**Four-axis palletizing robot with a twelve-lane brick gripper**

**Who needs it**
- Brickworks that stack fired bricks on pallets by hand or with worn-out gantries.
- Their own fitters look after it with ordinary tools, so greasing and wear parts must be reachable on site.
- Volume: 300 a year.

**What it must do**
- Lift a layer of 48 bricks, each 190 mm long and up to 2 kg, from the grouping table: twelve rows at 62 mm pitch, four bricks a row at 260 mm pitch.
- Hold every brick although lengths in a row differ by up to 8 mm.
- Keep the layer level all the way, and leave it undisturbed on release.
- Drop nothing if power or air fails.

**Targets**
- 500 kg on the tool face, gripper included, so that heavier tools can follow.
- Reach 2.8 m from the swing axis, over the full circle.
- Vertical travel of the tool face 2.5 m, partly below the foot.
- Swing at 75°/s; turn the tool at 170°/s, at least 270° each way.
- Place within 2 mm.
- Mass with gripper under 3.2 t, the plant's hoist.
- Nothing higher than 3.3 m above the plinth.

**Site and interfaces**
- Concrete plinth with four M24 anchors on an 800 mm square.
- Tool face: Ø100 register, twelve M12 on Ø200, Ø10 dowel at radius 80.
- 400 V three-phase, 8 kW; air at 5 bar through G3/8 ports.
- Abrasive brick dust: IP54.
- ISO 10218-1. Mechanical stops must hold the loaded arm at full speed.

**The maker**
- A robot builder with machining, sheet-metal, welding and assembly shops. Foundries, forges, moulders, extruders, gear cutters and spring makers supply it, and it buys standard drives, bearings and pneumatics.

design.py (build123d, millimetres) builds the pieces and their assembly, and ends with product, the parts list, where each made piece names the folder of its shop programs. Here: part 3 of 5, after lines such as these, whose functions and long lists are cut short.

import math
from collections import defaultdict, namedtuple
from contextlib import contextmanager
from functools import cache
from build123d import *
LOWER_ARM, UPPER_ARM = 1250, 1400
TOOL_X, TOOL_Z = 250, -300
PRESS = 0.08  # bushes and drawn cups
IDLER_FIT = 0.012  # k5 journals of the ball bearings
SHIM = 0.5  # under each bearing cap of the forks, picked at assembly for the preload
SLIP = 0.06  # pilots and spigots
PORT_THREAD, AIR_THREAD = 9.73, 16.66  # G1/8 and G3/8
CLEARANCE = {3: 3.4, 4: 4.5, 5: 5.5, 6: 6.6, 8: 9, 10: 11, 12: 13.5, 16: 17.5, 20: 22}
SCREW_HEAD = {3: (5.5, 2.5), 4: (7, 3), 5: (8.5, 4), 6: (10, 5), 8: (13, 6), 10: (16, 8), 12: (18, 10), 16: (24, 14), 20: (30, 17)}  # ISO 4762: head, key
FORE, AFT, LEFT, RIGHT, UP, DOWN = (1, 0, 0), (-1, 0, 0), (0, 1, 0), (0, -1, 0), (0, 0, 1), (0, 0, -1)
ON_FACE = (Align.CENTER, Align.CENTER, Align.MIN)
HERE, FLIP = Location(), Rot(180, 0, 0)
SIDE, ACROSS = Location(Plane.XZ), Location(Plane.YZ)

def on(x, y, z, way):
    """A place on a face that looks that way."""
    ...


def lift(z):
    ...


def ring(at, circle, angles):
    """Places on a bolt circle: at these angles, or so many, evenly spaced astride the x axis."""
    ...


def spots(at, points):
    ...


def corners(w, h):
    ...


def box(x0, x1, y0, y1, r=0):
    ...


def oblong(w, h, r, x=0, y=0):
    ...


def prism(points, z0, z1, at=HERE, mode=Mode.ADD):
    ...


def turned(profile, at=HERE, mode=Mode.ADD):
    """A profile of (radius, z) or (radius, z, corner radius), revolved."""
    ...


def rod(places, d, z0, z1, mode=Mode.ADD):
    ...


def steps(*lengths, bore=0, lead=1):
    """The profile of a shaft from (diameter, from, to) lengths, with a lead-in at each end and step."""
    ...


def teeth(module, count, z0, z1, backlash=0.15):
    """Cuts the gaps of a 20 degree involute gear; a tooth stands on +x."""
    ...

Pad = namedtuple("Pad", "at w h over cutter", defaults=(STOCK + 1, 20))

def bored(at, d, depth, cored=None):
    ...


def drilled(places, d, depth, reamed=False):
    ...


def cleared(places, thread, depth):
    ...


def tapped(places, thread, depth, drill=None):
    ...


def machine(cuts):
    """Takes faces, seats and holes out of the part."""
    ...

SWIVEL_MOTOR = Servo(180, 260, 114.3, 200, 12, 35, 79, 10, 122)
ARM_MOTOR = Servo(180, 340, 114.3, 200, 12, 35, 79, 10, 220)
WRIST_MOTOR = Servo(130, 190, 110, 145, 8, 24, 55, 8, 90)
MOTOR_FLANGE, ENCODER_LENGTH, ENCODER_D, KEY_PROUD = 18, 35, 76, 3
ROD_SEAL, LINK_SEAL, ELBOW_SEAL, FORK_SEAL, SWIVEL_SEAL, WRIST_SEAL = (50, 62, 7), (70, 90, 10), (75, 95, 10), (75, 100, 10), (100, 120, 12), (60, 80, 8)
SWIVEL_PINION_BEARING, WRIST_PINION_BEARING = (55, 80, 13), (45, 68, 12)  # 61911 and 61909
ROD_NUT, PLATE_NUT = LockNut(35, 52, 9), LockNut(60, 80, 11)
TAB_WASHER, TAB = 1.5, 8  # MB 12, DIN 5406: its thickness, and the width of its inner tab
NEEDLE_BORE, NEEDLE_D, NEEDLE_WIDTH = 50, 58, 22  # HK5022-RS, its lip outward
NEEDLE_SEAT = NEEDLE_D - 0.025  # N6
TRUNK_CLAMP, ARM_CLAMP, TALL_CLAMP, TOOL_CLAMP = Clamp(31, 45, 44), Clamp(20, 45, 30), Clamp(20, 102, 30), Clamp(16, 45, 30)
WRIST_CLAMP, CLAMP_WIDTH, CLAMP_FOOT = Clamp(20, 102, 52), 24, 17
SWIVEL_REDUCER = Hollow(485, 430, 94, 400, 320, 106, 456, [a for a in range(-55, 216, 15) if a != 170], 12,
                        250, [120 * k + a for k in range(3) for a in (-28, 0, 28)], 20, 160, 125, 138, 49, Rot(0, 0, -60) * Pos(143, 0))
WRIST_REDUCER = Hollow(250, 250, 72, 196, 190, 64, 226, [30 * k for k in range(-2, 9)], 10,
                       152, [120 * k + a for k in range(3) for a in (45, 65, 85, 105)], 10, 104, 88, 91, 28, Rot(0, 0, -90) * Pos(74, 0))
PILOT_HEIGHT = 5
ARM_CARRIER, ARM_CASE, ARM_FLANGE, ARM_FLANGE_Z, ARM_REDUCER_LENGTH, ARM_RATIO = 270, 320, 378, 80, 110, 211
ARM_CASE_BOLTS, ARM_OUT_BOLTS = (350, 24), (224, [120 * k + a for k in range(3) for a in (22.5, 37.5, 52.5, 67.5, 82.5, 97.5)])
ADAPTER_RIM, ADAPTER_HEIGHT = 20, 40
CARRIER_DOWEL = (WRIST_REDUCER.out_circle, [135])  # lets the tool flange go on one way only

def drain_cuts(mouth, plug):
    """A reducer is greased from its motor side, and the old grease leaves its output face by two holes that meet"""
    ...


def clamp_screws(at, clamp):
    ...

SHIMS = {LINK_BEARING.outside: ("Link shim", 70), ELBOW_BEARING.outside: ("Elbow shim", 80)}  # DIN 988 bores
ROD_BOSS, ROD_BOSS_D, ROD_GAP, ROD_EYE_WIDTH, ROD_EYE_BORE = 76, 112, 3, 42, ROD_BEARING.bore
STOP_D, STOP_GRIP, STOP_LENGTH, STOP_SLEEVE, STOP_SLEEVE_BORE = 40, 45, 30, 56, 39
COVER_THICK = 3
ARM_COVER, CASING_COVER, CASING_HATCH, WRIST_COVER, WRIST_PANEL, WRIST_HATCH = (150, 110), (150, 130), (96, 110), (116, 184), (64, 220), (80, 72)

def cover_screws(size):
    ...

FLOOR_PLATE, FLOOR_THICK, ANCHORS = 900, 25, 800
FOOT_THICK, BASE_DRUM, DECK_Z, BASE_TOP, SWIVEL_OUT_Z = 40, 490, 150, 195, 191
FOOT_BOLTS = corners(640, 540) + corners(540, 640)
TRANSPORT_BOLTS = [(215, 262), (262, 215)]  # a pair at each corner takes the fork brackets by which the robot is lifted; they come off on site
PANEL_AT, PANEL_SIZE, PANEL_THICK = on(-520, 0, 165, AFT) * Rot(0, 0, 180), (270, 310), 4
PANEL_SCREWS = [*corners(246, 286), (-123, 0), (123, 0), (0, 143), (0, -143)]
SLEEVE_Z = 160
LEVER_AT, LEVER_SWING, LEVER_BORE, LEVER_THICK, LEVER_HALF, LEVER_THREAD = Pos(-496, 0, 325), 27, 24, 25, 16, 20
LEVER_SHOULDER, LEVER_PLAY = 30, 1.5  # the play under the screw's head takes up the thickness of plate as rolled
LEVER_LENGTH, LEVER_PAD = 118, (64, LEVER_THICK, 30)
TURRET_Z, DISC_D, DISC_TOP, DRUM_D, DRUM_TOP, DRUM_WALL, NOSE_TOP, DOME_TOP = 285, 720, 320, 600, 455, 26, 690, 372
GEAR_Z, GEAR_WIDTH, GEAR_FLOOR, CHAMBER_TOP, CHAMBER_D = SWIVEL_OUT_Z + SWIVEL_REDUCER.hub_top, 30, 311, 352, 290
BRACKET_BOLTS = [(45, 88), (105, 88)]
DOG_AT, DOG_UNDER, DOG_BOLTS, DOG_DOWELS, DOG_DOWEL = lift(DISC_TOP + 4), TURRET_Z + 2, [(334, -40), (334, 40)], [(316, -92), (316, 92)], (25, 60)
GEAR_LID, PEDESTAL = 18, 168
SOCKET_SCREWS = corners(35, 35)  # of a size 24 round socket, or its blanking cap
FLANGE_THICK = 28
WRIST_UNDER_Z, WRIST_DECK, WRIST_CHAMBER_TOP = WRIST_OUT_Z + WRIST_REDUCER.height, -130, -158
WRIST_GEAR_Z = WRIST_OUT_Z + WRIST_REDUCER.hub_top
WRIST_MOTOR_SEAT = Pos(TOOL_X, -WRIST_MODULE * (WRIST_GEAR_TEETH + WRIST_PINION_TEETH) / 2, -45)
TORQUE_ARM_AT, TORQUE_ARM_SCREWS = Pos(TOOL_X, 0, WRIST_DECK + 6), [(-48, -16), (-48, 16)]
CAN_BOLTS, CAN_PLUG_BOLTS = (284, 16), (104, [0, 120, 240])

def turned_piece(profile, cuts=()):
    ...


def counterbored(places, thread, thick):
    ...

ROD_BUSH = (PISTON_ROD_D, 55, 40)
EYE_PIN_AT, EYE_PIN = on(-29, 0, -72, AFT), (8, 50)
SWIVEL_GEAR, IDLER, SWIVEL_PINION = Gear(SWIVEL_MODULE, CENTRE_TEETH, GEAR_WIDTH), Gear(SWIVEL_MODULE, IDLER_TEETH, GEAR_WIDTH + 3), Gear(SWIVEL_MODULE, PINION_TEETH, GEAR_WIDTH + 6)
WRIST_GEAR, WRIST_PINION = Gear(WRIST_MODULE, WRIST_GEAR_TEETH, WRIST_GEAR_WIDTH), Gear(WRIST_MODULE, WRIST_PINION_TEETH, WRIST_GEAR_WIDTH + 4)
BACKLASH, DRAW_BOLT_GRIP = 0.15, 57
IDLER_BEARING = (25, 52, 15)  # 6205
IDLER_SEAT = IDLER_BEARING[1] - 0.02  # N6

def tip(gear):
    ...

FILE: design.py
def pinion_profile(gear, motor, shaft_end, neck, bearing, shoulder):
    """A ball bearing next to the teeth takes their load off the motor's shaft; it floats in its bore."""
    top, seat_end = shaft_end + motor.shaft_length - 10, shoulder + bearing[2] + 1
    return steps((tip(gear), 0, gear.width), (neck, gear.width, shoulder - 4), (bearing[0] + 5, shoulder - 4, shoulder), (bearing[0] + IDLER_FIT, shoulder, seat_end), (neck - 1, seat_end, top), lead=0.5)[:-2] + [
        (motor.shaft / 2 + 0.5, top), (motor.shaft / 2, top - 0.5), (motor.shaft / 2, shaft_end), (4.5, shaft_end), (4.5, shaft_end - DRAW_BOLT_GRIP), (7.5, shaft_end - DRAW_BOLT_GRIP), (7.5, 0)]


SWIVEL_SHAFT_END = DOME_TOP + PEDESTAL - SWIVEL_MOTOR.shaft_length - GEAR_Z + 2
WRIST_SHAFT_END = WRIST_MOTOR_SEAT.position.Z - WRIST_MOTOR.shaft_length - WRIST_GEAR_Z + 2
SWIVEL_PINION_SHOULDER, WRIST_PINION_SHOULDER = 63, 46
SWIVEL_PINION_BLANK = pinion_profile(SWIVEL_PINION, SWIVEL_MOTOR, SWIVEL_SHAFT_END, 54, SWIVEL_PINION_BEARING, SWIVEL_PINION_SHOULDER)
WRIST_PINION_BLANK = pinion_profile(WRIST_PINION, WRIST_MOTOR, WRIST_SHAFT_END, 42, WRIST_PINION_BEARING, WRIST_PINION_SHOULDER)
SWIVEL_GEAR_BLANK = steps((tip(SWIVEL_GEAR), 0, SWIVEL_GEAR.width), bore=SWIVEL_REDUCER.bore + 10)
WRIST_GEAR_BLANK = steps((tip(WRIST_GEAR), 0, WRIST_GEAR.width), bore=WRIST_REDUCER.bore + 10)
SWIVEL_GEAR_CUTS = counterbored(ring(lift(SWIVEL_GEAR.width), SWIVEL_REDUCER.hub_circle, 6), 8, SWIVEL_GEAR.width)
WRIST_GEAR_CUTS = counterbored(ring(lift(WRIST_GEAR.width), WRIST_REDUCER.hub_circle, 6), 6, WRIST_GEAR.width)
IDLER_BLANK = steps((tip(IDLER), 0, IDLER.width))[:-2] + [(23, IDLER.width), (23, GEAR_WIDTH), (IDLER_SEAT / 2, GEAR_WIDTH), (IDLER_SEAT / 2, 1), (IDLER_SEAT / 2 + 1, 0)]
IDLER_SHAFT = steps((IDLER_BEARING[0] + 0.04, GEAR_FLOOR - GEAR_Z - 13, GEAR_FLOOR - GEAR_Z), (32, GEAR_FLOOR - GEAR_Z, 0), (IDLER_BEARING[0] + IDLER_FIT, 0, GEAR_WIDTH), (IDLER_BEARING[0] - SLIP, GEAR_WIDTH, DOME_TOP - GEAR_Z + 14), lead=0.5)
IDLER_SPACER = steps((32, GEAR_WIDTH, DOME_TOP - GEAR_Z - 0.3), bore=IDLER_BEARING[0] + 0.2, lead=0.5)
SWIVEL_SLEEVE = steps((SWIVEL_SEAL[0] + 0.08, SLEEVE_Z, SWIVEL_OUT_Z), (SWIVEL_SEAL[0], SWIVEL_OUT_Z, DOME_TOP + 3), bore=90)
WRIST_SLEEVE = steps((WRIST_SEAL[0] + 0.06, 14, FLANGE_THICK), (WRIST_SEAL[0], FLANGE_THICK, WRIST_DECK - TOOL_Z + 3), bore=52)
TOOL_BOLTS, TOOL_DOWEL, REGISTER = (200, 12), (160, [15]), 100
TOOL_FLANGE = steps((250, 0, 8), (260, 8, FLANGE_THICK + 3))[:-2] + [
    (WRIST_REDUCER.carrier / 2 + 0.5, FLANGE_THICK + 3), (WRIST_REDUCER.carrier / 2, FLANGE_THICK + 2.5), (WRIST_REDUCER.carrier / 2, FLANGE_THICK), (30.5, FLANGE_THICK), (30, FLANGE_THICK - 0.5), (30, 14), (26, 14), (26, 10),
    (REGISTER / 2, 10), (REGISTER / 2, 1), (REGISTER / 2 + 1, 0)]
TOOL_FLANGE_SCREWS = [at * FLIP for at in ring(HERE, WRIST_REDUCER.out_circle, WRIST_REDUCER.out_angles)]
FLANGE_FLAT = 126
FLANGE_FLATS = [Pad(Rot(0, 0, turn) * Pos(FLANGE_FLAT + 11, 0, 7.5), 22, 96, FLANGE_THICK - 4) for turn in (180, 270)]
FLANGE_DRAIN = on(0, -FLANGE_FLAT, 18, RIGHT)
TOOL_FLANGE_CUTS = [*counterbored(TOOL_FLANGE_SCREWS, 10, FLANGE_THICK), *tapped(ring(FLIP, *TOOL_BOLTS), 12, 18),
                    *drilled([at * FLIP for at in ring(HERE, *TOOL_DOWEL)] + ring(lift(FLANGE_THICK), *CARRIER_DOWEL), 10, 11, reamed=True),
                    *drilled([on(-FLANGE_FLAT, 0, 18, AFT)], 6, 10, reamed=True), *drain_cuts(lift(FLANGE_THICK) * WRIST_REDUCER.drain, FLANGE_DRAIN)]


def gear_wheel(gear, blank, cuts=(), motor=None, shaft_end=0):
    with BuildPart() as wheel:
        turned(blank)
        machine(cuts)
        teeth(gear.module, gear.teeth, -1, gear.width + 1, BACKLASH)
        if motor:  # keyway, DIN 6885
            prism(box(0, motor.shaft / 2 + KEY_PROUD + 0.3, -motor.key / 2, motor.key / 2), shaft_end + 4, shaft_end + motor.shaft_length, mode=Mode.SUBTRACT)
    return wheel.part


def make_swivel_gear():
    return gear_wheel(SWIVEL_GEAR, SWIVEL_GEAR_BLANK, SWIVEL_GEAR_CUTS)


def make_idler():
    return gear_wheel(IDLER, IDLER_BLANK)


def make_swivel_pinion():
    return gear_wheel(SWIVEL_PINION, SWIVEL_PINION_BLANK, motor=SWIVEL_MOTOR, shaft_end=SWIVEL_SHAFT_END)


def make_wrist_gear():
    return gear_wheel(WRIST_GEAR, WRIST_GEAR_BLANK, WRIST_GEAR_CUTS)


def make_wrist_pinion():
    return gear_wheel(WRIST_PINION, WRIST_PINION_BLANK, motor=WRIST_MOTOR, shaft_end=WRIST_SHAFT_END)


def make_idler_shaft():
    return turned_piece(IDLER_SHAFT)


def make_idler_spacer():
    return turned_piece(IDLER_SPACER)


def make_swivel_sleeve():
    return turned_piece(SWIVEL_SLEEVE)


def make_wrist_sleeve():
    return turned_piece(WRIST_SLEEVE)


# The gripper's air and signals cross axis 4 in a rotary union under the gripper plate. A tube up the hollow wrist guards their lines
# and holds the union's core still: two flats at its top slide in an arm on the deck. z = 0 on the tool face
UNION_STEM, UNION_SCREWS, TORQUE_TUBE_D, TORQUE_TUBE_BORE, TORQUE_FLATS = 40, (90, 4), 48, 38, 44
TORQUE_TOP = TORQUE_ARM_AT.position.Z - TOOL_Z + 9
TORQUE_TUBE = steps((TORQUE_TUBE_D, -10, TORQUE_TOP), bore=TORQUE_TUBE_BORE)[:-2] + [(TORQUE_TUBE_BORE / 2, 7), (UNION_STEM / 2, 7), (UNION_STEM / 2, -9.5), (UNION_STEM / 2 + 0.5, -10)]
STEM_SCREWS = [on(0, way[1] * TORQUE_TUBE_D / 2, 0, way) for way in (LEFT, RIGHT)]
TORQUE_TUBE_CUTS = [*[Pad(on(0, way[1] * TORQUE_FLATS / 2, TORQUE_TOP, way), 50, 24, 3) for way in (LEFT, RIGHT)], *cleared(STEM_SCREWS, 4, 6)]


def make_torque_tube():
    return turned_piece(TORQUE_TUBE, TORQUE_TUBE_CUTS)


def make_tool_flange():
    return turned_piece(TOOL_FLANGE, TOOL_FLANGE_CUTS + FLANGE_FLATS)


# ================================================================ levelling rods; z runs along the rod
# After welding, the flanges are bolted together and dowelled; then both eyes of a rod are milled and bored in one holding, to the length of its arm.
ROD_D, ROD_WALL, ROD_EYE_LENGTH, ROD_FLANGE, ROD_FLANGE_BOLTS = 60, 5, 85, (140, 128, 20), corners(104, 92)
LOWER_TUBE, UPPER_TUBE = LOWER_ARM - 2 * ROD_EYE_LENGTH, UPPER_ARM / 2 - ROD_EYE_LENGTH - 6
ROD_SPIGOT = ROD_D / 2 - ROD_WALL - 0.25
ROD_HEAD, ROD_FLANGE_DOWELS = 70, [(-52, 0), (52, 0)]
ROD_EYE = [(0, -ROD_HEAD / 2), (ROD_HEAD / 2, -ROD_HEAD / 2, 24), (ROD_HEAD / 2, 16), (ROD_D / 2, 44), (ROD_D / 2, ROD_EYE_LENGTH), (ROD_SPIGOT, ROD_EYE_LENGTH), (ROD_SPIGOT, ROD_EYE_LENGTH + 24),
           (ROD_SPIGOT - 1, ROD_EYE_LENGTH + 25), (0, ROD_EYE_LENGTH + 25)]
ROD_EYE_CUTS = [*[Pad(on(0, way[1] * ROD_EYE_WIDTH / 2, 10, way), 96, 120, 18) for way in (LEFT, RIGHT)], bored(on(0, ROD_EYE_WIDTH / 2, 0, LEFT), ROD_EYE_BORE, ROD_EYE_WIDTH + 1, 0)]
ROD_FLANGE_CUTS = [bored(lift(ROD_FLANGE[2]), ROD_D + 0.1, ROD_FLANGE[2] + 0.5, ROD_D - 3), *cleared(spots(lift(ROD_FLANGE[2]), ROD_FLANGE_BOLTS), 12, ROD_FLANGE[2] + 1),
                   *drilled(spots(lift(ROD_FLANGE[2]), ROD_FLANGE_DOWELS), 10, ROD_FLANGE[2] + 2, reamed=True)]


def make_rod_eye():
    return turned_piece(ROD_EYE, ROD_EYE_CUTS)


def make_lower_tube():
    return turned_piece(box(ROD_D / 2 - ROD_WALL, ROD_D / 2, 0, LOWER_TUBE))


def make_upper_tube():
    return turned_piece(box(ROD_D / 2 - ROD_WALL, ROD_D / 2, 0, UPPER_TUBE))


# ================================================================ pieces cut from sheet and plate
Blank = namedtuple("Blank", "thick rim holes windows cuts", defaults=((), (), ()))  # holes: (x, y, diameter)


def plate_piece(blank):
    with BuildPart() as piece:
        prism(blank.rim, 0, blank.thick)
        for x, y, d in blank.holes:
            with Locations((x, y)):
                Hole(d / 2)
        for window in blank.windows:
            prism(window, 0, blank.thick, mode=Mode.SUBTRACT)
        machine(blank.cuts)
    return piece.part


def cover_blank(size, clamp=None, at=HERE):
    screws = cover_screws(size) + ([tuple(screw.position)[:2] for screw in clamp_screws(at, clamp)] if clamp else [])
    return Blank(COVER_THICK, oblong(*size, 14), [(*p, CLEARANCE[6]) for p in screws])


Socket = namedtuple("Socket", "x y w h screws")  # panel cut-outs of Han 24 B, Han 16 A and a size 24 round socket
POWER_SOCKET, ENCODER_SOCKET, USER_SOCKET = Socket(10, -58, 36, 112, corners(32, 130)), Socket(74, -58, 24, 74, [(0, -43), (0, 43)]), Socket(-62, -14, 34, 34, SOCKET_SCREWS)
AIR_PORTS = [(-76, -66), (-44, -66), (-90, -98), (-60, -98), (-30, -98)]  # the gripper takes two; the others are plugged here and at the wrist, their hoses left out
BOARD_Y, BOARD, BOARD_POSTS, STANDOFF = 72, (150, 84, 1.6), corners(138, 72), 20
CELL_AT, CELL_RIVETS = (-26, 26), [(2.75, -6), (49.23, 6)]  # on the back of the board, behind its hatch
CELL_HATCH_Y, CELL_HATCH_SCREWS = BOARD_Y + CELL_AT[1], corners(92, 58)
CELL_HATCH = Blank(COVER_THICK, oblong(108, 74, 8), [(*p, CLEARANCE[4]) for p in CELL_HATCH_SCREWS])
EARTH_STUD = (76, -120)
BASE_TUBE, WRIST_TUBE, TUBE_BORE = (-92, 36), (0, 68), 12  # capped ways for a fieldbus cable
WRIST_SOCKET, WRIST_PORTS, WRIST_PANEL_THICK = USER_SOCKET._replace(x=0, y=20), [(-14, -20), (14, -20), (-14, -46), (14, -46), (0, -68)], 8
CONNECTOR_PANEL = Blank(PANEL_THICK, oblong(*PANEL_SIZE, 8), [*[(*p, CLEARANCE[6]) for p in PANEL_SCREWS], USER_SOCKET[:3], (*BASE_TUBE, TUBE_BORE)],
                        [oblong(76, 42, 6, 0, CELL_HATCH_Y), *[oblong(s.w, s.h, 3, s.x, s.y) for s in (POWER_SOCKET, ENCODER_SOCKET)]], [
    *tapped(spots(Pos(0, CELL_HATCH_Y, PANEL_THICK), CELL_HATCH_SCREWS) + spots(Pos(*BASE_TUBE, PANEL_THICK), SOCKET_SCREWS), 4, 6),
    *[hole for s in (POWER_SOCKET, ENCODER_SOCKET, USER_SOCKET) for hole in tapped(spots(Pos(s.x, s.y, PANEL_THICK), s.screws), 4, 6)],
    *tapped(spots(lift(PANEL_THICK), AIR_PORTS), AIR_THREAD, 8), *tapped(spots(Pos(0, BOARD_Y, PANEL_THICK), BOARD_POSTS), 3, 6), *tapped([Pos(*EARTH_STUD, PANEL_THICK)], 5, 6)])
FLOOR = Blank(FLOOR_THICK, oblong(FLOOR_PLATE, FLOOR_PLATE, 15), [(*p, 28) for p in corners(ANCHORS, ANCHORS)], cuts=tapped(spots(lift(FLOOR_THICK), FOOT_BOLTS), 20, FLOOR_THICK + 5))
TRANSPORT_PLATE = Blank(25, [(142, 272, 12), (272, 142, 12), (312, 160, 12), (296, 222, 20), (222, 296, 20), (160, 312, 12)], [(*p, 19) for p in TRANSPORT_BOLTS])
DOG_HALF = [(425, 12, 8), (361, 36, 30), (337, 122, 10), (280, 122, 6), (304, 40, 60)]
SWIVEL_DOG = Blank(25, DOG_HALF + [(x, -y, r) for x, y, r in reversed(DOG_HALF)],
                   cuts=[*cleared(spots(lift(25), DOG_BOLTS), 16, 26), *drilled(spots(FLIP, DOG_DOWELS), DOG_DOWEL[0], 27, reamed=True)])
TORQUE_ARM = Blank(5, box(-60, 36, -32, 32, 10), [(*p, CLEARANCE[6]) for p in TORQUE_ARM_SCREWS], [oblong(TORQUE_TUBE_D + 2, TORQUE_FLATS + 0.3, 13)])
CAN_PLUG = Blank(COVER_THICK, [(96, 0, 35), (-48, 83, 35), (-48, -83, 35)], [(at.position.X, at.position.Y, CLEARANCE[6]) for at in ring(HERE, *CAN_PLUG_BOLTS)])
ROD_FLANGE_BLANK = Blank(ROD_FLANGE[2], oblong(*ROD_FLANGE[:2], 14), [(0, 0, ROD_D - 3)], cuts=ROD_FLANGE_CUTS)
ARM_COVER_BLANK, CASING_COVER_BLANK = cover_blank(ARM_COVER, ARM_CLAMP), cover_blank(CASING_COVER, TALL_CLAMP)
LOOP_CLAMP_AT = Pos(-16, 22, COVER_THICK) * Rot(0, 0, 90)  # on the wrist cover, over the torque tube
WRIST_COVER_BLANK = cover_blank(WRIST_COVER, TOOL_CLAMP, LOOP_CLAMP_AT)
WRIST_HATCH_BLANK, CASING_HATCH_BLANK = cover_blank(WRIST_HATCH), cover_blank(CASING_HATCH)
WRIST_PANEL_BLANK = Blank(WRIST_PANEL_THICK, oblong(*WRIST_PANEL, 14), [WRIST_SOCKET[:3], (*WRIST_TUBE, TUBE_BORE)], cuts=[
    *cleared(spots(lift(WRIST_PANEL_THICK), cover_screws(WRIST_PANEL)), 6, 9), *tapped(spots(lift(WRIST_PANEL_THICK), WRIST_PORTS), AIR_THREAD, 12),
    *[hole for at in (WRIST_SOCKET[:2], WRIST_TUBE) for hole in tapped(spots(Pos(*at, WRIST_PANEL_THICK), SOCKET_SCREWS), 4, 10)]])
LEVER_SIDE = [(LEVER_LENGTH, LEVER_HALF, 10), (19, LEVER_HALF, 6), (10, 22, 10), (-22, 22, 20)]
STOP_LEVER = Blank(LEVER_THICK, LEVER_SIDE + [(x, -y, r) for x, y, r in reversed(LEVER_SIDE)], cuts=drilled([lift(LEVER_THICK)], LEVER_BORE, LEVER_THICK + 2, reamed=True))


def make_floor_plate():
    return plate_piece(FLOOR)


def make_transport_plate():
    return plate_piece(TRANSPORT_PLATE)


def make_connector_panel():
    return plate_piece(CONNECTOR_PANEL)


def make_cell_hatch():
    return plate_piece(CELL_HATCH)


def make_swivel_dog():
    return plate_piece(SWIVEL_DOG)


def make_stop_lever():
    return plate_piece(STOP_LEVER)


def make_can_plug():
    return plate_piece(CAN_PLUG)


def make_rod_flange():
    return plate_piece(ROD_FLANGE_BLANK)


def make_arm_cover():
    return plate_piece(ARM_COVER_BLANK)


def make_casing_cover():
    return plate_piece(CASING_COVER_BLANK)


def make_casing_hatch():
    return plate_piece(CASING_HATCH_BLANK)


def make_torque_arm():
    return plate_piece(TORQUE_ARM)


def make_wrist_cover():
    return plate_piece(WRIST_COVER_BLANK)


def make_wrist_hatch():
    return plate_piece(WRIST_HATCH_BLANK)


def make_wrist_panel():
    return plate_piece(WRIST_PANEL_BLANK)


def make_backup_board():
    return plate_piece(Blank(BOARD[2], oblong(*BOARD[:2], 0), [(*p, 3.2) for p in BOARD_POSTS] + [(CELL_AT[0] + x, CELL_AT[1] + y, 2.64) for x, y in CELL_RIVETS]))


# Angles: the long leg lies on z = 0 and runs along +y from the outer corner; the short leg stands up at y = 0.
Angle = namedtuple("Angle", "x0 x1 flange flange_holes rim holes windows thick radius flange_hole", defaults=((), (), 5, 8, CLEARANCE[8]))
BRACKET_AT = Pos(0, ARM_CLAMP.height, DOME_TOP) * Rot(0, 0, 180) * SIDE
BRACKET_CLAMPS = [(Pos(0, 308) * Rot(0, 0, 90) * FLIP, TRUNK_CLAMP), (Pos(-58, 412) * Rot(0, 0, 140) * FLIP, ARM_CLAMP)]  # the trunk is held on the swivel axis, as high as the balancer allows
CABLE_BRACKET = Angle(-125, -25, 60, [(-x, y - ARM_CLAMP.height) for x, y in BRACKET_BOLTS],
                      [(-25, 40, 10), (32, 250, 30), (32, 322, 10), (-5, 345, 20), (-22, 425, 12), (-52, 444, 10), (-86, 396, 10), (-56, 360, 20), (-40, 320, 20), (-40, 235, 30), (-125, 45, 10)],
                      [(p.position.X, p.position.Y, CLEARANCE[6]) for at, clamp in BRACKET_CLAMPS for p in clamp_screws(at, clamp)])

def angle_piece(angle):
    bend = angle.thick + angle.radius
    with BuildPart() as piece:
        add(plate_piece(Blank(angle.thick, [(angle.x0, bend + 1), (angle.x1, bend + 1), *angle.rim], angle.holes, angle.windows)))
        prism([(0, 0, bend), (bend + 1, 0), (bend + 1, angle.thick), (angle.thick, angle.thick, angle.radius), (angle.thick, angle.flange), (0, angle.flange)], angle.x0, angle.x1, ACROSS)
        rod([on(x, 0, z, LEFT) for x, z in angle.flange_holes], angle.flange_hole, 0, angle.thick, Mode.SUBTRACT)
    return piece.part


def make_cable_bracket():
    return angle_piece(CABLE_BRACKET)


# ================================================================ brick gripper; z = 0 on the tool face, the lanes run along y
LANE_X = [62 * (k - 5.5) for k in range(12)]
# A lane's cylinder pulls 530 N, 130 N a brick. Each moving jaw hangs on two shoulder screws and rocks on its heel against a die spring, which gives from 120 N on
# at 4 N/mm: a brick 10 mm short still gets 70 N, and its two pads hold 85 N against 33 N in a 0.5 g lift. The jaws are drawn as they lie, without a joint
JAW_SPRING, JAW_SPRING_FREE, JAW_SHOULDERS = (10, 20), 32, (10, 30)  # ISO 10243, medium; lengths of the guide screw and the spring's screw
JAW_Y, JAW_OPENING, JAW_STROKE = [-500 + 260 * k for k in range(4)], 228, 40  # four bricks 190 long in each lane
GRIPPER_PLATE, CARRIER, CARRIER_X = (520, 400, 20), (60, 540, 32), 230
CROSS_BEAM, CROSS_Y, LANE_BEAM = (40, 60, 1140), 250, (40, 40, 1170)
CROSS_TOP = -GRIPPER_PLATE[2] - CARRIER[2]
LANE_TOP = CROSS_TOP - CROSS_BEAM[1]
LANE_UNDER = LANE_TOP - LANE_BEAM[1]
JAW_WIDTH, JAW_TIP, JAW_FLANGE, JAW_SCREWS, BAR_DROP, PULL_BAR, JAW_WINDOW = 54, -456, 66, (29, 53), 41, 16, 22
BAR_Z = LANE_UNDER - BAR_DROP
BAR_FROM, BAR_TO = JAW_Y[0] + 7 + JAW_STROKE, JAW_Y[-1] + JAW_OPENING - 8
Barrel = namedtuple("Barrel", "bore square screws")  # ISO 21287, G1/8
LANE_BARREL, STRIPPER_BARREL, LANE_CYLINDER, PORT_Y = Barrel(40, 54, corners(38, 38)), Barrel(32, 47, corners(32.5, 32.5)), 85, JAW_Y[0] - 10
STRIPPER_X, STRIPPER_TOP, STRIPPER_CYLINDER, STRIPPER_Z, STRIPPER_STROKE = 597, -28, 200, -326, 100
PLATE_BOLTS = [(side * CARRIER_X, y) for side in (1, -1) for y in (-140, 0, 140)]
CARRIER_BOLTS = corners(30, 2 * CROSS_Y)
MANIFOLD_AT, MANIFOLD, MANIFOLD_SCREWS, MANIFOLD_PITCH = Pos(-70, -184), (330, 30, 30), [(-104, 0), (104, 0)], 26
STATION_X, STATION_SCREWS = (415, -425), [(-45, 0), (5, 0)]
TOOL_CLAMP_AT = on(158, 0, -GRIPPER_PLATE[2], DOWN)
HANGER, HANGER_BOLTS = (118, 47, 44), [(-78, 0), (-44, 0)]
PAD = (JAW_WIDTH - 4, 90, 6)

GRIPPER_PLATE_BLANK = Blank(GRIPPER_PLATE[2], oblong(*GRIPPER_PLATE[:2], 20), [(0, 0, 62)], cuts=[
    bored(lift(GRIPPER_PLATE[2]), REGISTER, 5, 62), *tapped(ring(FLIP, *UNION_SCREWS), 6, 10, 12), *cleared(ring(lift(GRIPPER_PLATE[2]), *TOOL_BOLTS) + spots(lift(GRIPPER_PLATE[2]), PLATE_BOLTS), 12, 21),
    *drilled(ring(lift(GRIPPER_PLATE[2]), *TOOL_DOWEL), 10, 11, reamed=True), *tapped(spots(lift(GRIPPER_PLATE[2]) * MANIFOLD_AT, MANIFOLD_SCREWS), 6, 23),
    *cleared(clamp_screws(lift(2 * GRIPPER_PLATE[2]) * TOOL_CLAMP_AT * FLIP, TOOL_CLAMP), 6, 21)])
CENTRING_RING = steps((REGISTER + 0.08, -5, 0), (REGISTER - SLIP, 0, 9), bore=70)
STRIPPER_FRAME = Blank(8, oblong(2 * STRIPPER_X + 60, 820, 10), [(*p, CLEARANCE[8]) for p in corners(2 * STRIPPER_X, 2 * CROSS_Y)], [oblong(2 * STRIPPER_X - 50, 220, 10, 0, y) for y in (-260, 0, 260)])
FIXED_JAW_LENGTH, MOVING_JAW_LENGTH = LANE_UNDER - JAW_TIP, BAR_Z - PULL_BAR / 2 - JAW_TIP
FIXED_JAW = Angle(-JAW_WIDTH / 2, JAW_WIDTH / 2, JAW_FLANGE, [(0, z) for z in JAW_SCREWS], [(JAW_WIDTH / 2, FIXED_JAW_LENGTH, 3), (-JAW_WIDTH / 2, FIXED_JAW_LENGTH, 3)],
                  [(x, BAR_DROP + y, CLEARANCE[6]) for x, y in LANE_BARREL.screws[::2]], [oblong(JAW_WINDOW, JAW_WINDOW, 4.5, 0, BAR_DROP)], thick=6, radius=9)  # 130 MPa beside the window
MOVING_JAW = Angle(*FIXED_JAW[:4], [(JAW_WIDTH / 2, MOVING_JAW_LENGTH, 3), (-JAW_WIDTH / 2, MOVING_JAW_LENGTH, 3)], flange_hole=JAW_SPRING[0] + 0.8)
JAW_PAD = Blank(PAD[2], oblong(*PAD[:2], 3))
LANE_BEAM_CUTS = [*tapped([on(0, y + screw, -LANE_BEAM[1] / 2, DOWN) for y in JAW_Y for screw in JAW_SCREWS], 8, 20), *cleared([Pos(0, side * CROSS_Y, LANE_BEAM[1] / 2) for side in (1, -1)], 8, 41), *drilled([Pos(0, PORT_Y, LANE_BEAM[1] / 2)], 14, 41)]
CROSS_BEAM_CUTS = [*tapped([on(x, 0, -CROSS_BEAM[1] / 2, DOWN) for x in LANE_X], 8, 19),
                   *tapped([Pos(side * x, 0, CROSS_BEAM[1] / 2) for side in (1, -1) for x in (CARRIER_X - 15, CARRIER_X + 15, *(STRIPPER_X + x for x, _ in HANGER_BOLTS))], 8, 22),
                   *tapped([Pos(station + x, 0, CROSS_BEAM[1] / 2) for station in STATION_X for x, _ in STATION_SCREWS], 6, 14)]
CARRIER_CUTS = [*tapped([Pos(0, y, CARRIER[2] / 2) for _, y in PLATE_BOLTS[:3]], 12, 36), *cleared(spots(lift(CARRIER[2] / 2), CARRIER_BOLTS), 8, 33)]
PULL_BAR_CUTS = [*tapped([on(0, y + JAW_OPENING - screw, -PULL_BAR / 2, DOWN) for y in JAW_Y for screw in JAW_SCREWS], 8, 19), *tapped([on(0, BAR_FROM, 0, RIGHT)], 8, 18)]
HANGER_CUTS = [Pad(on(3, 0, STRIPPER_TOP - CROSS_TOP, DOWN), 60, 70, STRIPPER_TOP - CROSS_TOP + 1),
               *cleared(spots(lift(HANGER[2]), HANGER_BOLTS), 8, HANGER[2] + 1), *cleared([at * FLIP for at in spots(lift(HANGER[2]) * FLIP, STRIPPER_BARREL.screws[::2])], 6, 21)]


def beam_section(w, h):
    """An extrusion with a T-slot in each side, a solid web for the screws, and four voids."""
    right = [(w / 2 - 1.5, -h / 2), (w / 2, 1.5 - h / 2), (w / 2, -3), (w / 2 - 3, -3), (w / 2 - 3, -5.5), (w / 2 - 8, -5.5)]
    right += [(x, -y) for x, y in reversed(right)]
    voids = [[(sx * x, sy * y) for x, y in ((9.5, 8.5), (w / 2 - 3, 8.5), (w / 2 - 3, h / 2 - 3), (9.5, h / 2 - 3))] for sx, sy in corners(2, 2)]
    return right + [(-x, -y) for x, y in right], voids


def beam_piece(size, along, cuts):
    rim, voids = beam_section(*size[:2])
    with BuildPart() as beam:
        prism(rim, -size[2] / 2, size[2] / 2, along)
        for void in voids:
            prism(void, -size[2] / 2, size[2] / 2, along, Mode.SUBTRACT)
        machine(cuts)
    return beam.part


def make_lane_beam():
    return beam_piece(LANE_BEAM, SIDE, LANE_BEAM_CUTS)


def make_cross_beam():
    return beam_piece(CROSS_BEAM, ACROSS, CROSS_BEAM_CUTS)


def make_carrier():
    with BuildPart() as carrier:
        Box(*CARRIER)
        machine(CARRIER_CUTS)
    return carrier.part


def make_pull_bar():
    with BuildPart() as bar:
        prism(oblong(PULL_BAR, PULL_BAR, 0), -BAR_TO, -BAR_FROM, SIDE)
        machine(PULL_BAR_CUTS)
    return bar.part


def make_cylinder_hanger():
    with BuildPart() as hanger:
        prism(box(24 - HANGER[0], 24, -HANGER[1] / 2, HANGER[1] / 2), 0, HANGER[2])
        machine(HANGER_CUTS)
    return hanger.part


def make_gripper_plate():
    return plate_piece(GRIPPER_PLATE_BLANK)


def make_centring_ring():
    return turned_piece(CENTRING_RING)


def make_stripper_frame():
    return plate_piece(STRIPPER_FRAME)


def make_fixed_jaw():
    return angle_piece(FIXED_JAW)


def make_moving_jaw():
    return angle_piece(MOVING_JAW)


def make_jaw_pad():
    return plate_piece(JAW_PAD)


# ================================================================ bought parts
def hexagon(across, z0, z1, at=HERE, mode=Mode.ADD):
    prism([(p.position.X, p.position.Y) for p in ring(HERE, across / math.cos(math.pi / 6), 6)], z0, z1, at, mode)


def make_screw(thread, length):
    head, key = SCREW_HEAD[thread]
    with BuildPart() as screw:
        turned([(0, -length), (thread / 2 - 0.5, -length), (thread / 2, 0.5 - length), (thread / 2, 0), (head / 2, 0), (head / 2, 0.9 * thread), (head / 2 - 0.1 * thread, thread), (0, thread)])
        hexagon(key, 0.45 * thread, thread, mode=Mode.SUBTRACT)
    return screw.part


def make_earth_screw():
    with BuildPart() as screw:
        add(lift(1) * make_screw(5, 8))
        rod(HERE, 10, 0, 1)
    return screw.part


def make_nut(thread, across, height, collar=0):
    with BuildPart() as nut:
        hexagon(across, 0, height)
        if collar:
            rod(HERE, 0.92 * across, height, height + collar)
        Hole(thread / 2)
    return nut.part


def make_bulkhead_nut(across=22, height=4.5):
    with BuildPart() as nut:
        with BuildSketch():
            RegularPolygon(across / 2, 6, major_radius=False)
        extrude(amount=height)
        with Locations((0, 0, height / 2)):
            Cone(0.48 * across + 1.73 * height, 0.48 * across, height, mode=Mode.INTERSECT)
            Cylinder(AIR_THREAD / 2, height, mode=Mode.SUBTRACT)
    return nut.part


def make_lock_nut(size):
    with BuildPart() as nut:
        turned([(size.thread / 2, 0), (size.d / 2, 0), (size.d / 2, size.thick - 2), (size.d / 2 - 2, size.thick), (size.thread / 2, size.thick)])
        with PolarLocations(size.d / 2, 4):
            Box(4, 5, 30, mode=Mode.SUBTRACT)
    return nut.part


def make_tab_washer():
    r = PLATE_NUT.d / 2
    with BuildPart() as washer:  # of its outer tabs only the one that is bent into the nut is drawn
        turned(box(PLATE_NUT.thread / 2 + 0.1, r - 3.5, 0, TAB_WASHER))
        prism(box(-TAB / 2, TAB / 2, 27.5, r - 5), 0, TAB_WASHER)
        prism([(r - 5, 0), (r - 0.4, 0), (r - 0.4, 7), (r - 1.9, 7), (r - 1.9, TAB_WASHER), (r - 5, TAB_WASHER)], -2.3, 2.3, SIDE)
    return washer.part


def make_shoulder_screw(d, length, thread, stud, head, height):
    with BuildPart() as screw:  # ISO 7379
        turned(steps((thread, -stud, 0), (d - SLIP, 0, length), (head, length, length + height), lead=0.3))
        hexagon(d / 2, length + 0.4 * height, length + height, mode=Mode.SUBTRACT)
    return screw.part


def make_lever_screw():
    return make_shoulder_screw(LEVER_BORE, LEVER_SHOULDER, LEVER_THREAD, 27, 36, 16)


def make_jaw_screw(length):
    return make_shoulder_screw(JAW_SPRING[0], length, 8, 13, 16, 7)


def make_jaw_spring():
    return turned_piece(box(JAW_SPRING[0] / 2 + 0.1, JAW_SPRING[1] / 2 - 0.2, 0, JAW_SHOULDERS[1] - MOVING_JAW.thick))


def make_dog_dowel():
    return turned_piece(steps((DOG_DOWEL[0] + 0.04, 0, DOG_DOWEL[1]), lead=2))  # oversize, so that it is tight in the widest reamed hole


def make_eye_pin():
    d, length = EYE_PIN
    with BuildPart() as pin:  # ISO 8752, as it sits in its hole
        turned([(d / 2 - 1.5, -length), (d / 2 - 0.7, -length), (d / 2, 2 - length), (d / 2, -2), (d / 2 - 0.7, 0), (d / 2 - 1.5, 0)])
        prism(box(0, d, -0.5, 0.5), -length, 0, mode=Mode.SUBTRACT)
    return pin.part


UNION_TOP, UNION_FLANGE, UNION_BOTTOM, UNION_D, UNION_CORE = -GRIPPER_PLATE[2], 8, -104, 76, 50
UNION_INLETS = ring(lift(10), 20, [60, 180, 300])  # lane air, stripper air, leads
UNION_OUTLETS = [on(UNION_D / 2 + 12, 0, z, FORE) for z in (-49, -65, -81)]


def make_union_housing():
    r = UNION_CORE / 2 + 0.1
    with BuildPart() as housing:
        rod(HERE, UNION_D, UNION_BOTTOM, UNION_TOP)
        rod(HERE, UNION_SCREWS[0] + 14, UNION_TOP - UNION_FLANGE, UNION_TOP)
        rod(UNION_OUTLETS, 14, -16, 0)
        turned([(0, UNION_BOTTOM + 6), (r, UNION_BOTTOM + 6), *main_bearing_races(r, UNION_TOP - 26, UNION_TOP - 4), (r, UNION_TOP), (0, UNION_TOP)], mode=Mode.SUBTRACT)
        rod(ring(HERE, *UNION_SCREWS), CLEARANCE[6], UNION_TOP - UNION_FLANGE, UNION_TOP, Mode.SUBTRACT)
    return housing.part


def make_union_core():
    r = UNION_CORE / 2
    with BuildPart() as core:  # its air channels, seals and slip rings are left out
        turned([(0, UNION_BOTTOM + 7), (r, UNION_BOTTOM + 7), *main_bearing_races(r, UNION_TOP - 26, UNION_TOP - 4), (r, -10), ((UNION_STEM - SLIP) / 2, -10), ((UNION_STEM - SLIP) / 2, 6), (0, 6)])
        rod(UNION_INLETS, 14, -6, 0)
        rod(STEM_SCREWS, 4, -12, 0, Mode.SUBTRACT)
    return core.part


def make_stop_sleeve():
    return turned_piece(steps((STOP_SLEEVE, 0, STOP_LENGTH), bore=STOP_SLEEVE_BORE))


def make_shim(seat):
    return turned_piece(box(SHIMS[seat][1] / 2 + 0.1, seat / 2 - 0.1, 0, SHIM))


def make_dowel():
    return turned_piece(steps((10, 0, 20)))  # m6 in H7, about 0.01 tight, drawn at its nominal size


def make_eye_bolt():
    with BuildPart() as bolt:  # DIN 580, M20
        turned([(0, -30), (10, -30), (10, 0), (20, 0), (20, 6), (12, 14), (0, 14)])
        with Locations(lift(35) * SIDE):
            Torus(28, 8)
    return bolt.part


def make_grease_nipple():
    with BuildPart() as nipple:  # DIN 71412 A, M6
        turned([(0, -5.5), (3, -5.5), (3, 3), (2, 6), (3.25, 8), (2, 10.5), (0, 10.5)])
        hexagon(7, 0, 3)
    return nipple.part


def make_relief_valve():
    with BuildPart() as valve:
        turned([(0, -5.5), (3, -5.5), (3, 6), (2, 7), (0, 7)])
        hexagon(7, 0, 4)
    return valve.part


def make_grease_plug():
    with BuildPart() as plug:  # DIN 906, R1/8
        turned(steps((PORT_THREAD, -8, 0), lead=0.5))
        hexagon(5, -4, 0, mode=Mode.SUBTRACT)
    return plug.part


def make_bung(hole):
    return turned_piece([(0, -11), (hole / 2 - 0.2, -11), (hole / 2 + 0.5, -1), (0, -1)])


def make_o_ring(bore, cord):
    with BuildPart() as o_ring:
        Torus((bore + cord) / 2, cord / 2)
    return o_ring.part


def make_lip_seal(bore, outside, width):
    r, h = bore / 2, (outside - bore) / 2
    case = [(0.93, 0), (1, 0.1), (1, 0.9), (0.93, 1), (0.72, 1), (0.72, 0.28)]
    lip = [(0.3, 0.28), (0.38, 0.7), (0.3, 0.95), (0.23, 0.95), (0, 0.72), (0.2, 0.28), (0.22, 0)]
    return turned_piece([*[(r + a * h, b * width) for a, b in case], *[(r + a * width, b * width) for a, b in lip]])


def make_bearing_cup(bearing):
    slope = math.tan(math.radians(bearing.angle))
    with BuildPart() as cup:
        Cylinder(bearing.outside / 2, bearing.cup, align=ON_FACE)
        fillet(cup.edges().filter_by(GeomType.CIRCLE).sort_by(Axis.Z)[0], bearing.corner)
        Cone(0.04 - bearing.apex * slope, 0.04 + (bearing.cup - bearing.apex) * slope, bearing.cup, align=ON_FACE, mode=Mode.SUBTRACT)
    return cup.part


def make_bearing_cone(bearing):
    taper, slope = (math.tan(math.radians(a)) for a in (bearing.angle - bearing.lean, 2 * bearing.lean - bearing.angle))
    back, front, roller, long = bearing.width, bearing.width - bearing.cone, bearing.roller, 0.68 * bearing.cone
    low, high = back - 0.87 * bearing.cone, back - 0.19 * bearing.cone  # the raceway lies between two ribs
    r_low, r_high = ((z - bearing.apex) * slope + 0.05 for z in (low, high))
    cage, flare = (bearing.bore + bearing.outside) / 4 + 0.2 * roller, 0.41 * bearing.cone * math.tan(math.radians(bearing.lean))
    with BuildPart() as cone:
        with Locations(lift((low + high) / 2)):
            Cone(cage - flare, cage + flare, 0.82 * bearing.cone)
            Cone(cage - flare - 0.12 * roller, cage + flare - 0.12 * roller, 0.82 * bearing.cone, mode=Mode.SUBTRACT)
        with Locations(*[Rot(0, 0, 360 * k / bearing.rollers) * lift(bearing.apex) * Rot(0, bearing.lean, 0) * lift(bearing.reach) for k in range(bearing.rollers)]):
            Cone((bearing.reach - long / 2) * taper, (bearing.reach + long / 2) * taper, long)
        turned([(bearing.bore / 2, front), (r_low + 0.12 * roller, front), (r_low + 0.12 * roller, low), (r_low, low), (r_high, high),
                (r_high + 0.35 * roller, high), (r_high + 0.35 * roller, back), (bearing.bore / 2, back, bearing.corner)])
    return cone.part


def make_idler_bearing_inner():
    return turned_piece(steps((33.6, 0, IDLER_BEARING[2]), bore=IDLER_BEARING[0], lead=0.3))


def make_idler_bearing_outer():
    return turned_piece(steps((IDLER_BEARING[1], 0, IDLER_BEARING[2]), bore=34.1, lead=0.3))


def make_bearing_ring(size, outer):
    """Either ring of a ball or spherical roller bearing; the balls or rollers are one bead on the inner ring."""
    bore, outside, width = size
    middle, ball = (bore + outside) / 2, (outside - bore) / 4
    with BuildPart() as race:
        turned(steps((outside, 0, width), bore=middle + 0.1, lead=0.6) if outer else steps((middle, 0, width), bore=bore, lead=0.6))
        with Locations(lift(width / 2)):
            Torus(middle / 2, ball / 2 + 0.05 * outer, mode=Mode.SUBTRACT if outer else Mode.ADD)
    return race.part


def make_needle_bearing():
    return turned_piece(steps((NEEDLE_SEAT + PRESS, 0, NEEDLE_WIDTH), bore=NEEDLE_BORE + 0.05))  # a drawn cup is oversize until it is pressed in


def make_rod_bush():
    return turned_piece(steps((ROD_BUSH[1] + PRESS, 0, ROD_BUSH[2]), bore=ROD_BUSH[0] + 0.1, lead=0.6))


O_RING_CORD, PILOT_CORD = 3, 2.5  # squeezed by a fifth
O_RINGS = {"Swivel": (SWIVEL_REDUCER.pilot + 6, O_RING_CORD), "Arm": (ARM_CASE + 5, O_RING_CORD), "Wrist": (WRIST_REDUCER.pilot + 6, O_RING_CORD),
           "Swivel output": (SWIVEL_REDUCER.carrier - 16, O_RING_CORD), "Arm output": (ARM_CARRIER - 16, O_RING_CORD), "Wrist output": (WRIST_REDUCER.carrier - 16, O_RING_CORD),
           "Large motor": (110, PILOT_CORD), "Small motor": (105, PILOT_CORD)}


def o_ring_groove(bore, z):
    turned(box(bore / 2 - 0.5, bore / 2 + O_RING_CORD + 0.5, z - 0.8 * O_RING_CORD, z), mode=Mode.SUBTRACT)


def main_bearing_races(r, low, high):
    """The faces on which one part of a reducer runs in the next: two angular contact rows."""
    return [(r, low), (r + 8, low + 8), (r + 8, high - 8), (r, high)]


def make_hollow_case(unit):
    through = unit.flange == unit.body
    with BuildPart() as case:
        step = [] if through else [(unit.body / 2, 44), (unit.flange / 2, 44, 2)]
        r = unit.carrier / 2 - 10 * through + 0.1
        turned([(r, 6), (unit.body / 2, 6, 2), *step, (unit.flange / 2, unit.height), (unit.pilot / 2 - SLIP, unit.height), (unit.pilot / 2 - SLIP, unit.height + PILOT_HEIGHT, 1),
                (r, unit.height + PILOT_HEIGHT), *main_bearing_races(r, 14, unit.height - 14)[::-1]])
        o_ring_groove(unit.pilot + 6, unit.height)
        bolts = ring(HERE, unit.case_circle, unit.case_angles)
        if through:
            rod(bolts, CLEARANCE[unit.case_thread], 0, unit.height, Mode.SUBTRACT)
            rod(bolts, SCREW_HEAD[unit.case_thread][0] + 1.5, 0, 22, Mode.SUBTRACT)
        else:
            rod(bolts, unit.case_thread, unit.height - 30, unit.height, Mode.SUBTRACT)
    return case.part


def make_hollow_carrier(unit):
    r = unit.carrier / 2 - 10 * (unit.flange == unit.body)
    with BuildPart() as carrier:
        turned([(unit.bore / 2, 0), (unit.carrier / 2 - SLIP, 0, 1), (unit.carrier / 2 - SLIP, 5), (r, 5), *main_bearing_races(r, 14, unit.height - 14), (r, unit.height - 4),
                (unit.hub / 2 + 0.1, unit.height - 4), *main_bearing_races(unit.hub / 2 + 0.1, unit.height - 26, unit.height - 8)[::-1], (unit.hub / 2 + 0.1, unit.height - 30), (unit.bore / 2, unit.height - 30)])
        o_ring_groove(unit.carrier - 16, 0.8 * O_RING_CORD)
        rod(unit.drain, 10, 0, unit.height, Mode.SUBTRACT)
        if unit == WRIST_REDUCER:
            rod(ring(HERE, *CARRIER_DOWEL), 10, 0, 11, Mode.SUBTRACT)
        rod(ring(HERE, unit.out_circle, unit.out_angles), unit.out_thread, 0, 2 * unit.out_thread + 2, Mode.SUBTRACT)
    return carrier.part


def make_hollow_input(unit, thread):
    with BuildPart() as shaft:
        turned(steps((unit.hub, unit.height - 29.9, unit.hub_top), (unit.bore + 10 - SLIP, unit.hub_top, unit.hub_top + PILOT_HEIGHT), bore=unit.bore, lead=0.5))
        turned(main_bearing_races(unit.hub / 2, unit.height - 26, unit.height - 8))
        rod(ring(HERE, unit.hub_circle, 6), thread, unit.hub_top - 18, unit.hub_top, Mode.SUBTRACT)
    return shaft.part


def make_arm_reducer_case():
    r, top = ARM_CARRIER / 2 + 0.1, ARM_REDUCER_LENGTH
    with BuildPart() as case:
        turned([(r, 12), (ARM_CASE / 2 - SLIP, 12, 2), (ARM_CASE / 2 - SLIP, ARM_FLANGE_Z), (ARM_FLANGE / 2, ARM_FLANGE_Z), (ARM_FLANGE / 2, top), (ARM_CASE / 2 - SLIP, top),
                (ARM_CASE / 2 - SLIP, top + PILOT_HEIGHT, 1), (r, top + PILOT_HEIGHT), *main_bearing_races(r, 22, top - 12)[::-1]])
        o_ring_groove(O_RINGS["Arm"][0], top)
        rod(ring(HERE, *ARM_CASE_BOLTS), CLEARANCE[12], ARM_FLANGE_Z, top, Mode.SUBTRACT)
    return case.part


ARM_OUT_GRIP = 77


def make_arm_reducer_carrier():
    r, top = ARM_CARRIER / 2, ARM_REDUCER_LENGTH
    with BuildPart() as carrier:
        turned([(29, 0), (r - SLIP, 0, 1), (r - SLIP, 10), (r, 10), *main_bearing_races(r, 22, top - 12), (r, top), (29, top)])
        o_ring_groove(O_RINGS["Arm output"][0], 0.8 * O_RING_CORD)
        bolts = ring(HERE, *ARM_OUT_BOLTS)
        rod(bolts, CLEARANCE[16], 0, top, Mode.SUBTRACT)
        rod(bolts, 25.5, ARM_OUT_GRIP, top, Mode.SUBTRACT)
        cranks = ring(HERE, 124, [0, 120, 240])
        rod(cranks, 96, 0, 30, Mode.SUBTRACT)
        rod(cranks, 87.6, 8, 26)
        rod(cranks, 28, 4, 31)
    return carrier.part


ARM_SHAFT_END = ARM_REDUCER_LENGTH + ADAPTER_HEIGHT - ARM_MOTOR.shaft_length


def make_arm_reducer_input():
    with BuildPart() as gear:
        top = ARM_SHAFT_END + ARM_MOTOR.shaft_length - 10
        turned(steps((36, 5, 55), (54, 55, top), bore=CLEARANCE[8]))
        rod(HERE, 15, 0, ARM_SHAFT_END - DRAW_BOLT_GRIP, Mode.SUBTRACT)
        rod(HERE, ARM_MOTOR.shaft, ARM_SHAFT_END, top, Mode.SUBTRACT)
        prism(box(0, ARM_MOTOR.shaft / 2 + KEY_PROUD + 0.3, -ARM_MOTOR.key / 2, ARM_MOTOR.key / 2), ARM_SHAFT_END + 4, top, mode=Mode.SUBTRACT)
    return gear.part


def motor_levels(motor):
    """From the mounting face: the end of the stator, the end of the brake, and the middle of the power socket."""
    brake_end = motor.length - ENCODER_LENGTH
    return brake_end - motor.length // 4, brake_end, brake_end - motor.length // 8


def motor_outlets(motor):
    """Where the power and the encoder cable leave their plugs, both toward the mounting face."""
    return Pos(motor.plug_out, 0, motor_levels(motor)[2] - 45) * FLIP, Pos(motor.square / 2 + 14, 32, motor.length - 50) * FLIP


def make_motor_stator(motor):
    half, end = motor.square / 2, motor_levels(motor)[0]
    notch = motor.circle / 2 / math.sqrt(2) - motor.thread
    with BuildPart() as stator:
        prism(oblong(motor.square, motor.square, 14), 0, MOTOR_FLANGE)
        rod(HERE, motor.pilot - SLIP, -4, 0)
        quarter = [(half - 2, -notch + 8, 3), (half - 2, -22), (half - 6, -20), (half - 6, 20), (half - 2, 22), (half - 2, notch - 8, 3), (notch + 1, notch + 1, 8)]
        prism([(x * c - y * s, x * s + y * c, *r) for c, s in ((1, 0), (0, 1), (-1, 0), (0, -1)) for x, y, *r in quarter], MOTOR_FLANGE, end)
        rod(ring(HERE, motor.circle, 4), CLEARANCE[motor.thread], 0, MOTOR_FLANGE, Mode.SUBTRACT)
        if motor == ARM_MOTOR:  # lifting eyes
            with Locations(*[Pos(half + 7, 0, z) * SIDE for z in (115, 165)]):
                Torus(13, 4)
        rod(HERE, motor.shaft + 5.1, -4, 30, Mode.SUBTRACT)
        rod(HERE, motor.square * 0.55 + 1.5, 25, end, Mode.SUBTRACT)
    return stator.part


def make_motor_rotor(motor):
    end, brake_end, _ = motor_levels(motor)
    with BuildPart() as rotor:
        turned(steps((motor.shaft - 0.02, -motor.shaft_length, -5), (motor.shaft + 5, -5, 25.2), (motor.square * 0.55, 25.2, end - 0.2), (motor.shaft, end - 0.2, end + 12),
                     (motor.square * 0.6, end + 12, end + 20), (20, end + 20, brake_end + 10), (50, brake_end + 10, brake_end + 13), lead=0.5))  # shaft, magnets, brake disc, code disc
        prism(box(0, motor.shaft / 2 + KEY_PROUD, 0.01 - motor.key / 2, motor.key / 2 - 0.01), 8 - motor.shaft_length, -12)
        rod(lift(-motor.shaft_length), 8, 0, 19, Mode.SUBTRACT)
    return rotor.part


def make_motor_brake(motor):
    end, brake_end, _ = motor_levels(motor)
    with BuildPart() as brake:
        prism(oblong(motor.square - 2, motor.square - 2, 0), end, brake_end)
        prism(oblong(*[motor.circle - 2 * motor.thread] * 2, 0), end, brake_end, Rot(0, 0, 45), Mode.INTERSECT)
        chamfer(brake.faces().sort_by(Axis.Z)[-1].edges(), 6)
        turned(steps((motor.shaft + 0.1, end, end + 11.7), (motor.square * 0.6 + 4, end + 11.7, end + 20.3), (22, end + 20.3, brake_end), lead=0), mode=Mode.SUBTRACT)
    return brake.part


def make_motor_encoder(motor):
    z0, z1, r = motor_levels(motor)[1], motor.length, ENCODER_D / 2
    return turned_piece([(r - 6, z0), (r + 6, z0), (r + 6, z0 + 5), (r, z0 + 5), (r, z1, 6), (0, z1), (0, z0 + 16), (r - 6, z0 + 16)])


def make_motor_plugs(motor):
    power, encoder = motor_outlets(motor)
    face, (_, brake_end, socket) = motor.square / 2 - 1, motor_levels(motor)
    d = motor.square / 5
    with BuildPart() as plugs:
        prism(oblong(d + 12, d + 8, 4, 0, socket), face, face + 6, ACROSS)
        rod(on(0, 0, socket, FORE), d - 4, face, motor.plug_out)
        turned([(0, 0), (d / 2 - 5, 0), (d / 2 - 3, 12), (d / 2, 12), (d / 2, 47 + d / 2, d / 2 - 3), (0, 47 + d / 2)], power * FLIP)
        rod(encoder, 16, -38, 0)
        prism([(ENCODER_D / 2, -8), (face + 4, -8), (face + 22, 28), (face + 8, 38), (ENCODER_D / 2, 8)], brake_end + 7, brake_end + 21)
        prism(box(face, face + 3, -6, 6), socket, brake_end + 10)
    return plugs.part


def make_clamp(clamp, hole=6):
    with BuildPart() as block:
        prism(oblong(CLAMP_WIDTH, clamp.screws + 16, 4), 0, CLAMP_FOOT)
        half = clamp.bore / 2 + 7
        prism([(-half, CLAMP_FOOT), (half, CLAMP_FOOT), (half, clamp.height + half, 8), (-half, clamp.height + half, 8)], -CLAMP_WIDTH / 2, CLAMP_WIDTH / 2, ACROSS)
        rod(on(0, 0, clamp.height, FORE), clamp.bore, -CLAMP_WIDTH, CLAMP_WIDTH, Mode.SUBTRACT)
        rod(clamp_screws(HERE, clamp), hole, 0, CLAMP_FOOT, Mode.SUBTRACT)
    return block.part


SOCKET_DEPTH = 22


def make_socket(socket):
    w, h = (max(abs(p[k]) for p in socket.screws) * 2 + 10 for k in (0, 1))
    with BuildPart() as housing:
        prism(oblong(max(w, socket.w + 6), h, 4), 0, 4)
        if socket.w == socket.h:
            rod(HERE, socket.w - 1, -SOCKET_DEPTH, 22)
            rod(HERE, socket.w - 6, 8, 22, Mode.SUBTRACT)
            pins = ring(HERE, 16, 8)
        else:
            prism(oblong(socket.w - 1, socket.h - 1, 4), -SOCKET_DEPTH, 26)
            prism(oblong(socket.w - 6, socket.h - 6, 2), 8, 26, mode=Mode.SUBTRACT)
            pins = [Pos(side * socket.w / 6, (k - 5.5) * (socket.h - 14) / 12) for side in (1, -1) for k in range(12)]
        rod(pins, 2.5, 8, 19)
        rod(spots(HERE, socket.screws), CLEARANCE[4], 0, 4, Mode.SUBTRACT)
    return housing.part


def make_blanking_cap():
    with BuildPart() as cap:
        prism(oblong(45, 45, 4), 0, 4)
        turned([(0, 4), (17, 4), (17, 16, 2), (0, 16)])
        rod(spots(HERE, SOCKET_SCREWS), CLEARANCE[4], 0, 4, Mode.SUBTRACT)
    return cap.part


USER_PLUG_OUTLET = on(34, 0, 35, FORE)


def make_user_plug():
    with BuildPart() as plug:
        turned([(12, 10), (14, 10), (14, 22), (17, 22), (17, 46, 8), (0, 46), (0, 20), (12, 20)])
        rod(USER_PLUG_OUTLET, 16, -30, 0)
    return plug.part


def make_air_bulkhead():
    with BuildPart() as union:
        turned(steps((14, -SOCKET_DEPTH, -12), (AIR_THREAD, -12, 0), (18, 0, 16), lead=0.5))
        hexagon(22, 0, 7)
        Hole(4)
    return union.part


def make_port_plug():
    with BuildPart() as plug:
        turned(steps((AIR_THREAD, -12, 0), (22, 0, 3), lead=0.5))
        hexagon(8, -4.5, 3, mode=Mode.SUBTRACT)
    return plug.part


def make_standoff():
    with BuildPart() as post:
        hexagon(5.5, 0, STANDOFF)
        rod(HERE, 3, -4, 0)
        rod(HERE, 3, STANDOFF - 7, STANDOFF, Mode.SUBTRACT)
    return post.part


def make_rod_wrap():
    return turned_piece([(ROD_D / 2, 0), (ROD_D / 2 + 12, 0, 5), (ROD_D / 2 + 12, 215, 5), (ROD_D / 2, 215)])


def make_pivot_wrap():
    r = ROD_BOSS_D / 2
    with BuildPart() as wrap:
        turned([(r, -138), (r + 12, -138, 4), (r + 12, 26, 16), (0, 26), (0, 19), (r, 19)])
        prism([(0, 0), (-40, -80), (-100, -80), (-100, 100), (25, 100)], -80, -4, mode=Mode.SUBTRACT)
        prism([(-100, -20), (0, -20), (50, -80), (100, -80), (100, 100), (-100, 100)], -140, -64, mode=Mode.SUBTRACT)
    return wrap.part


STRIPPER_PORTS = [on(0, -36, -12 - STRIPPER_CYLINDER, DOWN), on(-21, -36, -9, AFT)]


def make_air_cylinder(size, length, screws_at):
    """z = 0 on the face from which the rod comes."""
    with BuildPart() as barrel:
        for z0, z1, side in ((-length, 16 - length, size.square), (16 - length, -18, size.square - 2), (-18, 0, size.square)):
            prism(oblong(side, side, 5), z0, z1)
        turned(steps((size.bore, 8 - length, -18), (12.1, -18, 0), lead=0), mode=Mode.SUBTRACT)
        rod(HERE, size.bore - 6, -length, 4 - length, Mode.SUBTRACT)
        rod(spots(HERE, size.screws), 5, -length, 0, Mode.SUBTRACT)
        rod(spots(lift(screws_at), size.screws[::2]), 6, -14, 14, Mode.SUBTRACT)
        if screws_at:  # its elbows throttle the exhaust; their needles are set so that all four rods run together
            throttles = [on(0, 0, z, RIGHT) for z in (9 - length, -9)]
            rod(throttles, 10, 20, 46)
            rod(throttles, 4, 46, 50)
            rod(throttles, 9, 50, 55)
            rod(STRIPPER_PORTS, 13, -28, 0)
        else:
            rod(on(0, -size.square / 2, PORT_Y - JAW_Y[0], RIGHT), PORT_THREAD, -8, 0, Mode.SUBTRACT)
    return barrel.part


def make_lane_cylinder_rod():
    end, back = BAR_FROM - JAW_Y[0], -18 - (LANE_CYLINDER - 26 - JAW_STROKE)
    return turned_piece(steps((LANE_BARREL.bore - 0.1, back, -18), (12, -18, end), (8, end, end + 14), lead=0.5))


def make_stripper_cylinder_rod():
    end = STRIPPER_TOP - STRIPPER_CYLINDER - STRIPPER_Z
    with BuildPart() as piston:
        turned(steps((31.9, 8 - STRIPPER_CYLINDER, -18 - STRIPPER_STROKE), (12, -18 - STRIPPER_STROKE, end - 55), (24, end - 55, end - 25), (16, end - 25, end), lead=0.5))
        rod(HERE, 8, end - 16, end, Mode.SUBTRACT)
    return piston.part


ELBOW_STEM = 66


def make_lane_elbow():
    with BuildPart() as elbow:
        turned(steps((PORT_THREAD, -6, 0), (13, 0, ELBOW_STEM + 8), lead=0.5))
        rod(on(0, 0, ELBOW_STEM, LEFT), 12, 0, 22)
    return elbow.part


def make_beam_cap():
    with BuildPart() as cap:
        prism(oblong(LANE_BEAM[0] + 4, LANE_BEAM[1], 3), 0, 4)
        for void in beam_section(*LANE_BEAM[:2])[1]:  # the ribs of its pegs are drawn pressed flat
            prism([(x + math.copysign(PRESS / 2, x) * (abs(x) > 10), y + math.copysign(PRESS / 2, y) * (abs(y) > 10)) for x, y in void], -10, 0)
    return cap.part


def make_bar_guide():
    with BuildPart() as guide:
        side, back = JAW_WINDOW / 2, -FIXED_JAW.thick - 0.2
        prism(oblong(JAW_WINDOW, JAW_WINDOW, 4.5), back - 3, 0)
        for turn in (0, 180):  # two barbed tongues
            prism(box(0, side + 1, -6, 6), back - 3, 0, Rot(0, 0, turn), Mode.SUBTRACT)
            prism([(side - 1, 0), (side - 1, back - 3), (side - 0.2, back - 3), (side + 0.6, back), (side, back), (side, 0)], -5, 5, Rot(0, 0, turn) * SIDE)
        prism(oblong(JAW_WINDOW + 4, JAW_WINDOW + 4, 4), 0, 8)
        prism(oblong(PULL_BAR + 0.3, PULL_BAR + 0.3, 0), -10, 10, mode=Mode.SUBTRACT)
    return guide.part

MANIFOLD_OUTLETS = [on(MANIFOLD_PITCH * (k - 5.5), -MANIFOLD[1] / 2 - 18, MANIFOLD[2] / 2, RIGHT) for k in range(len(LANE_X))]
MANIFOLD_INLET = on(MANIFOLD[0] / 2 + 22, 0, MANIFOLD[2] / 2, FORE)
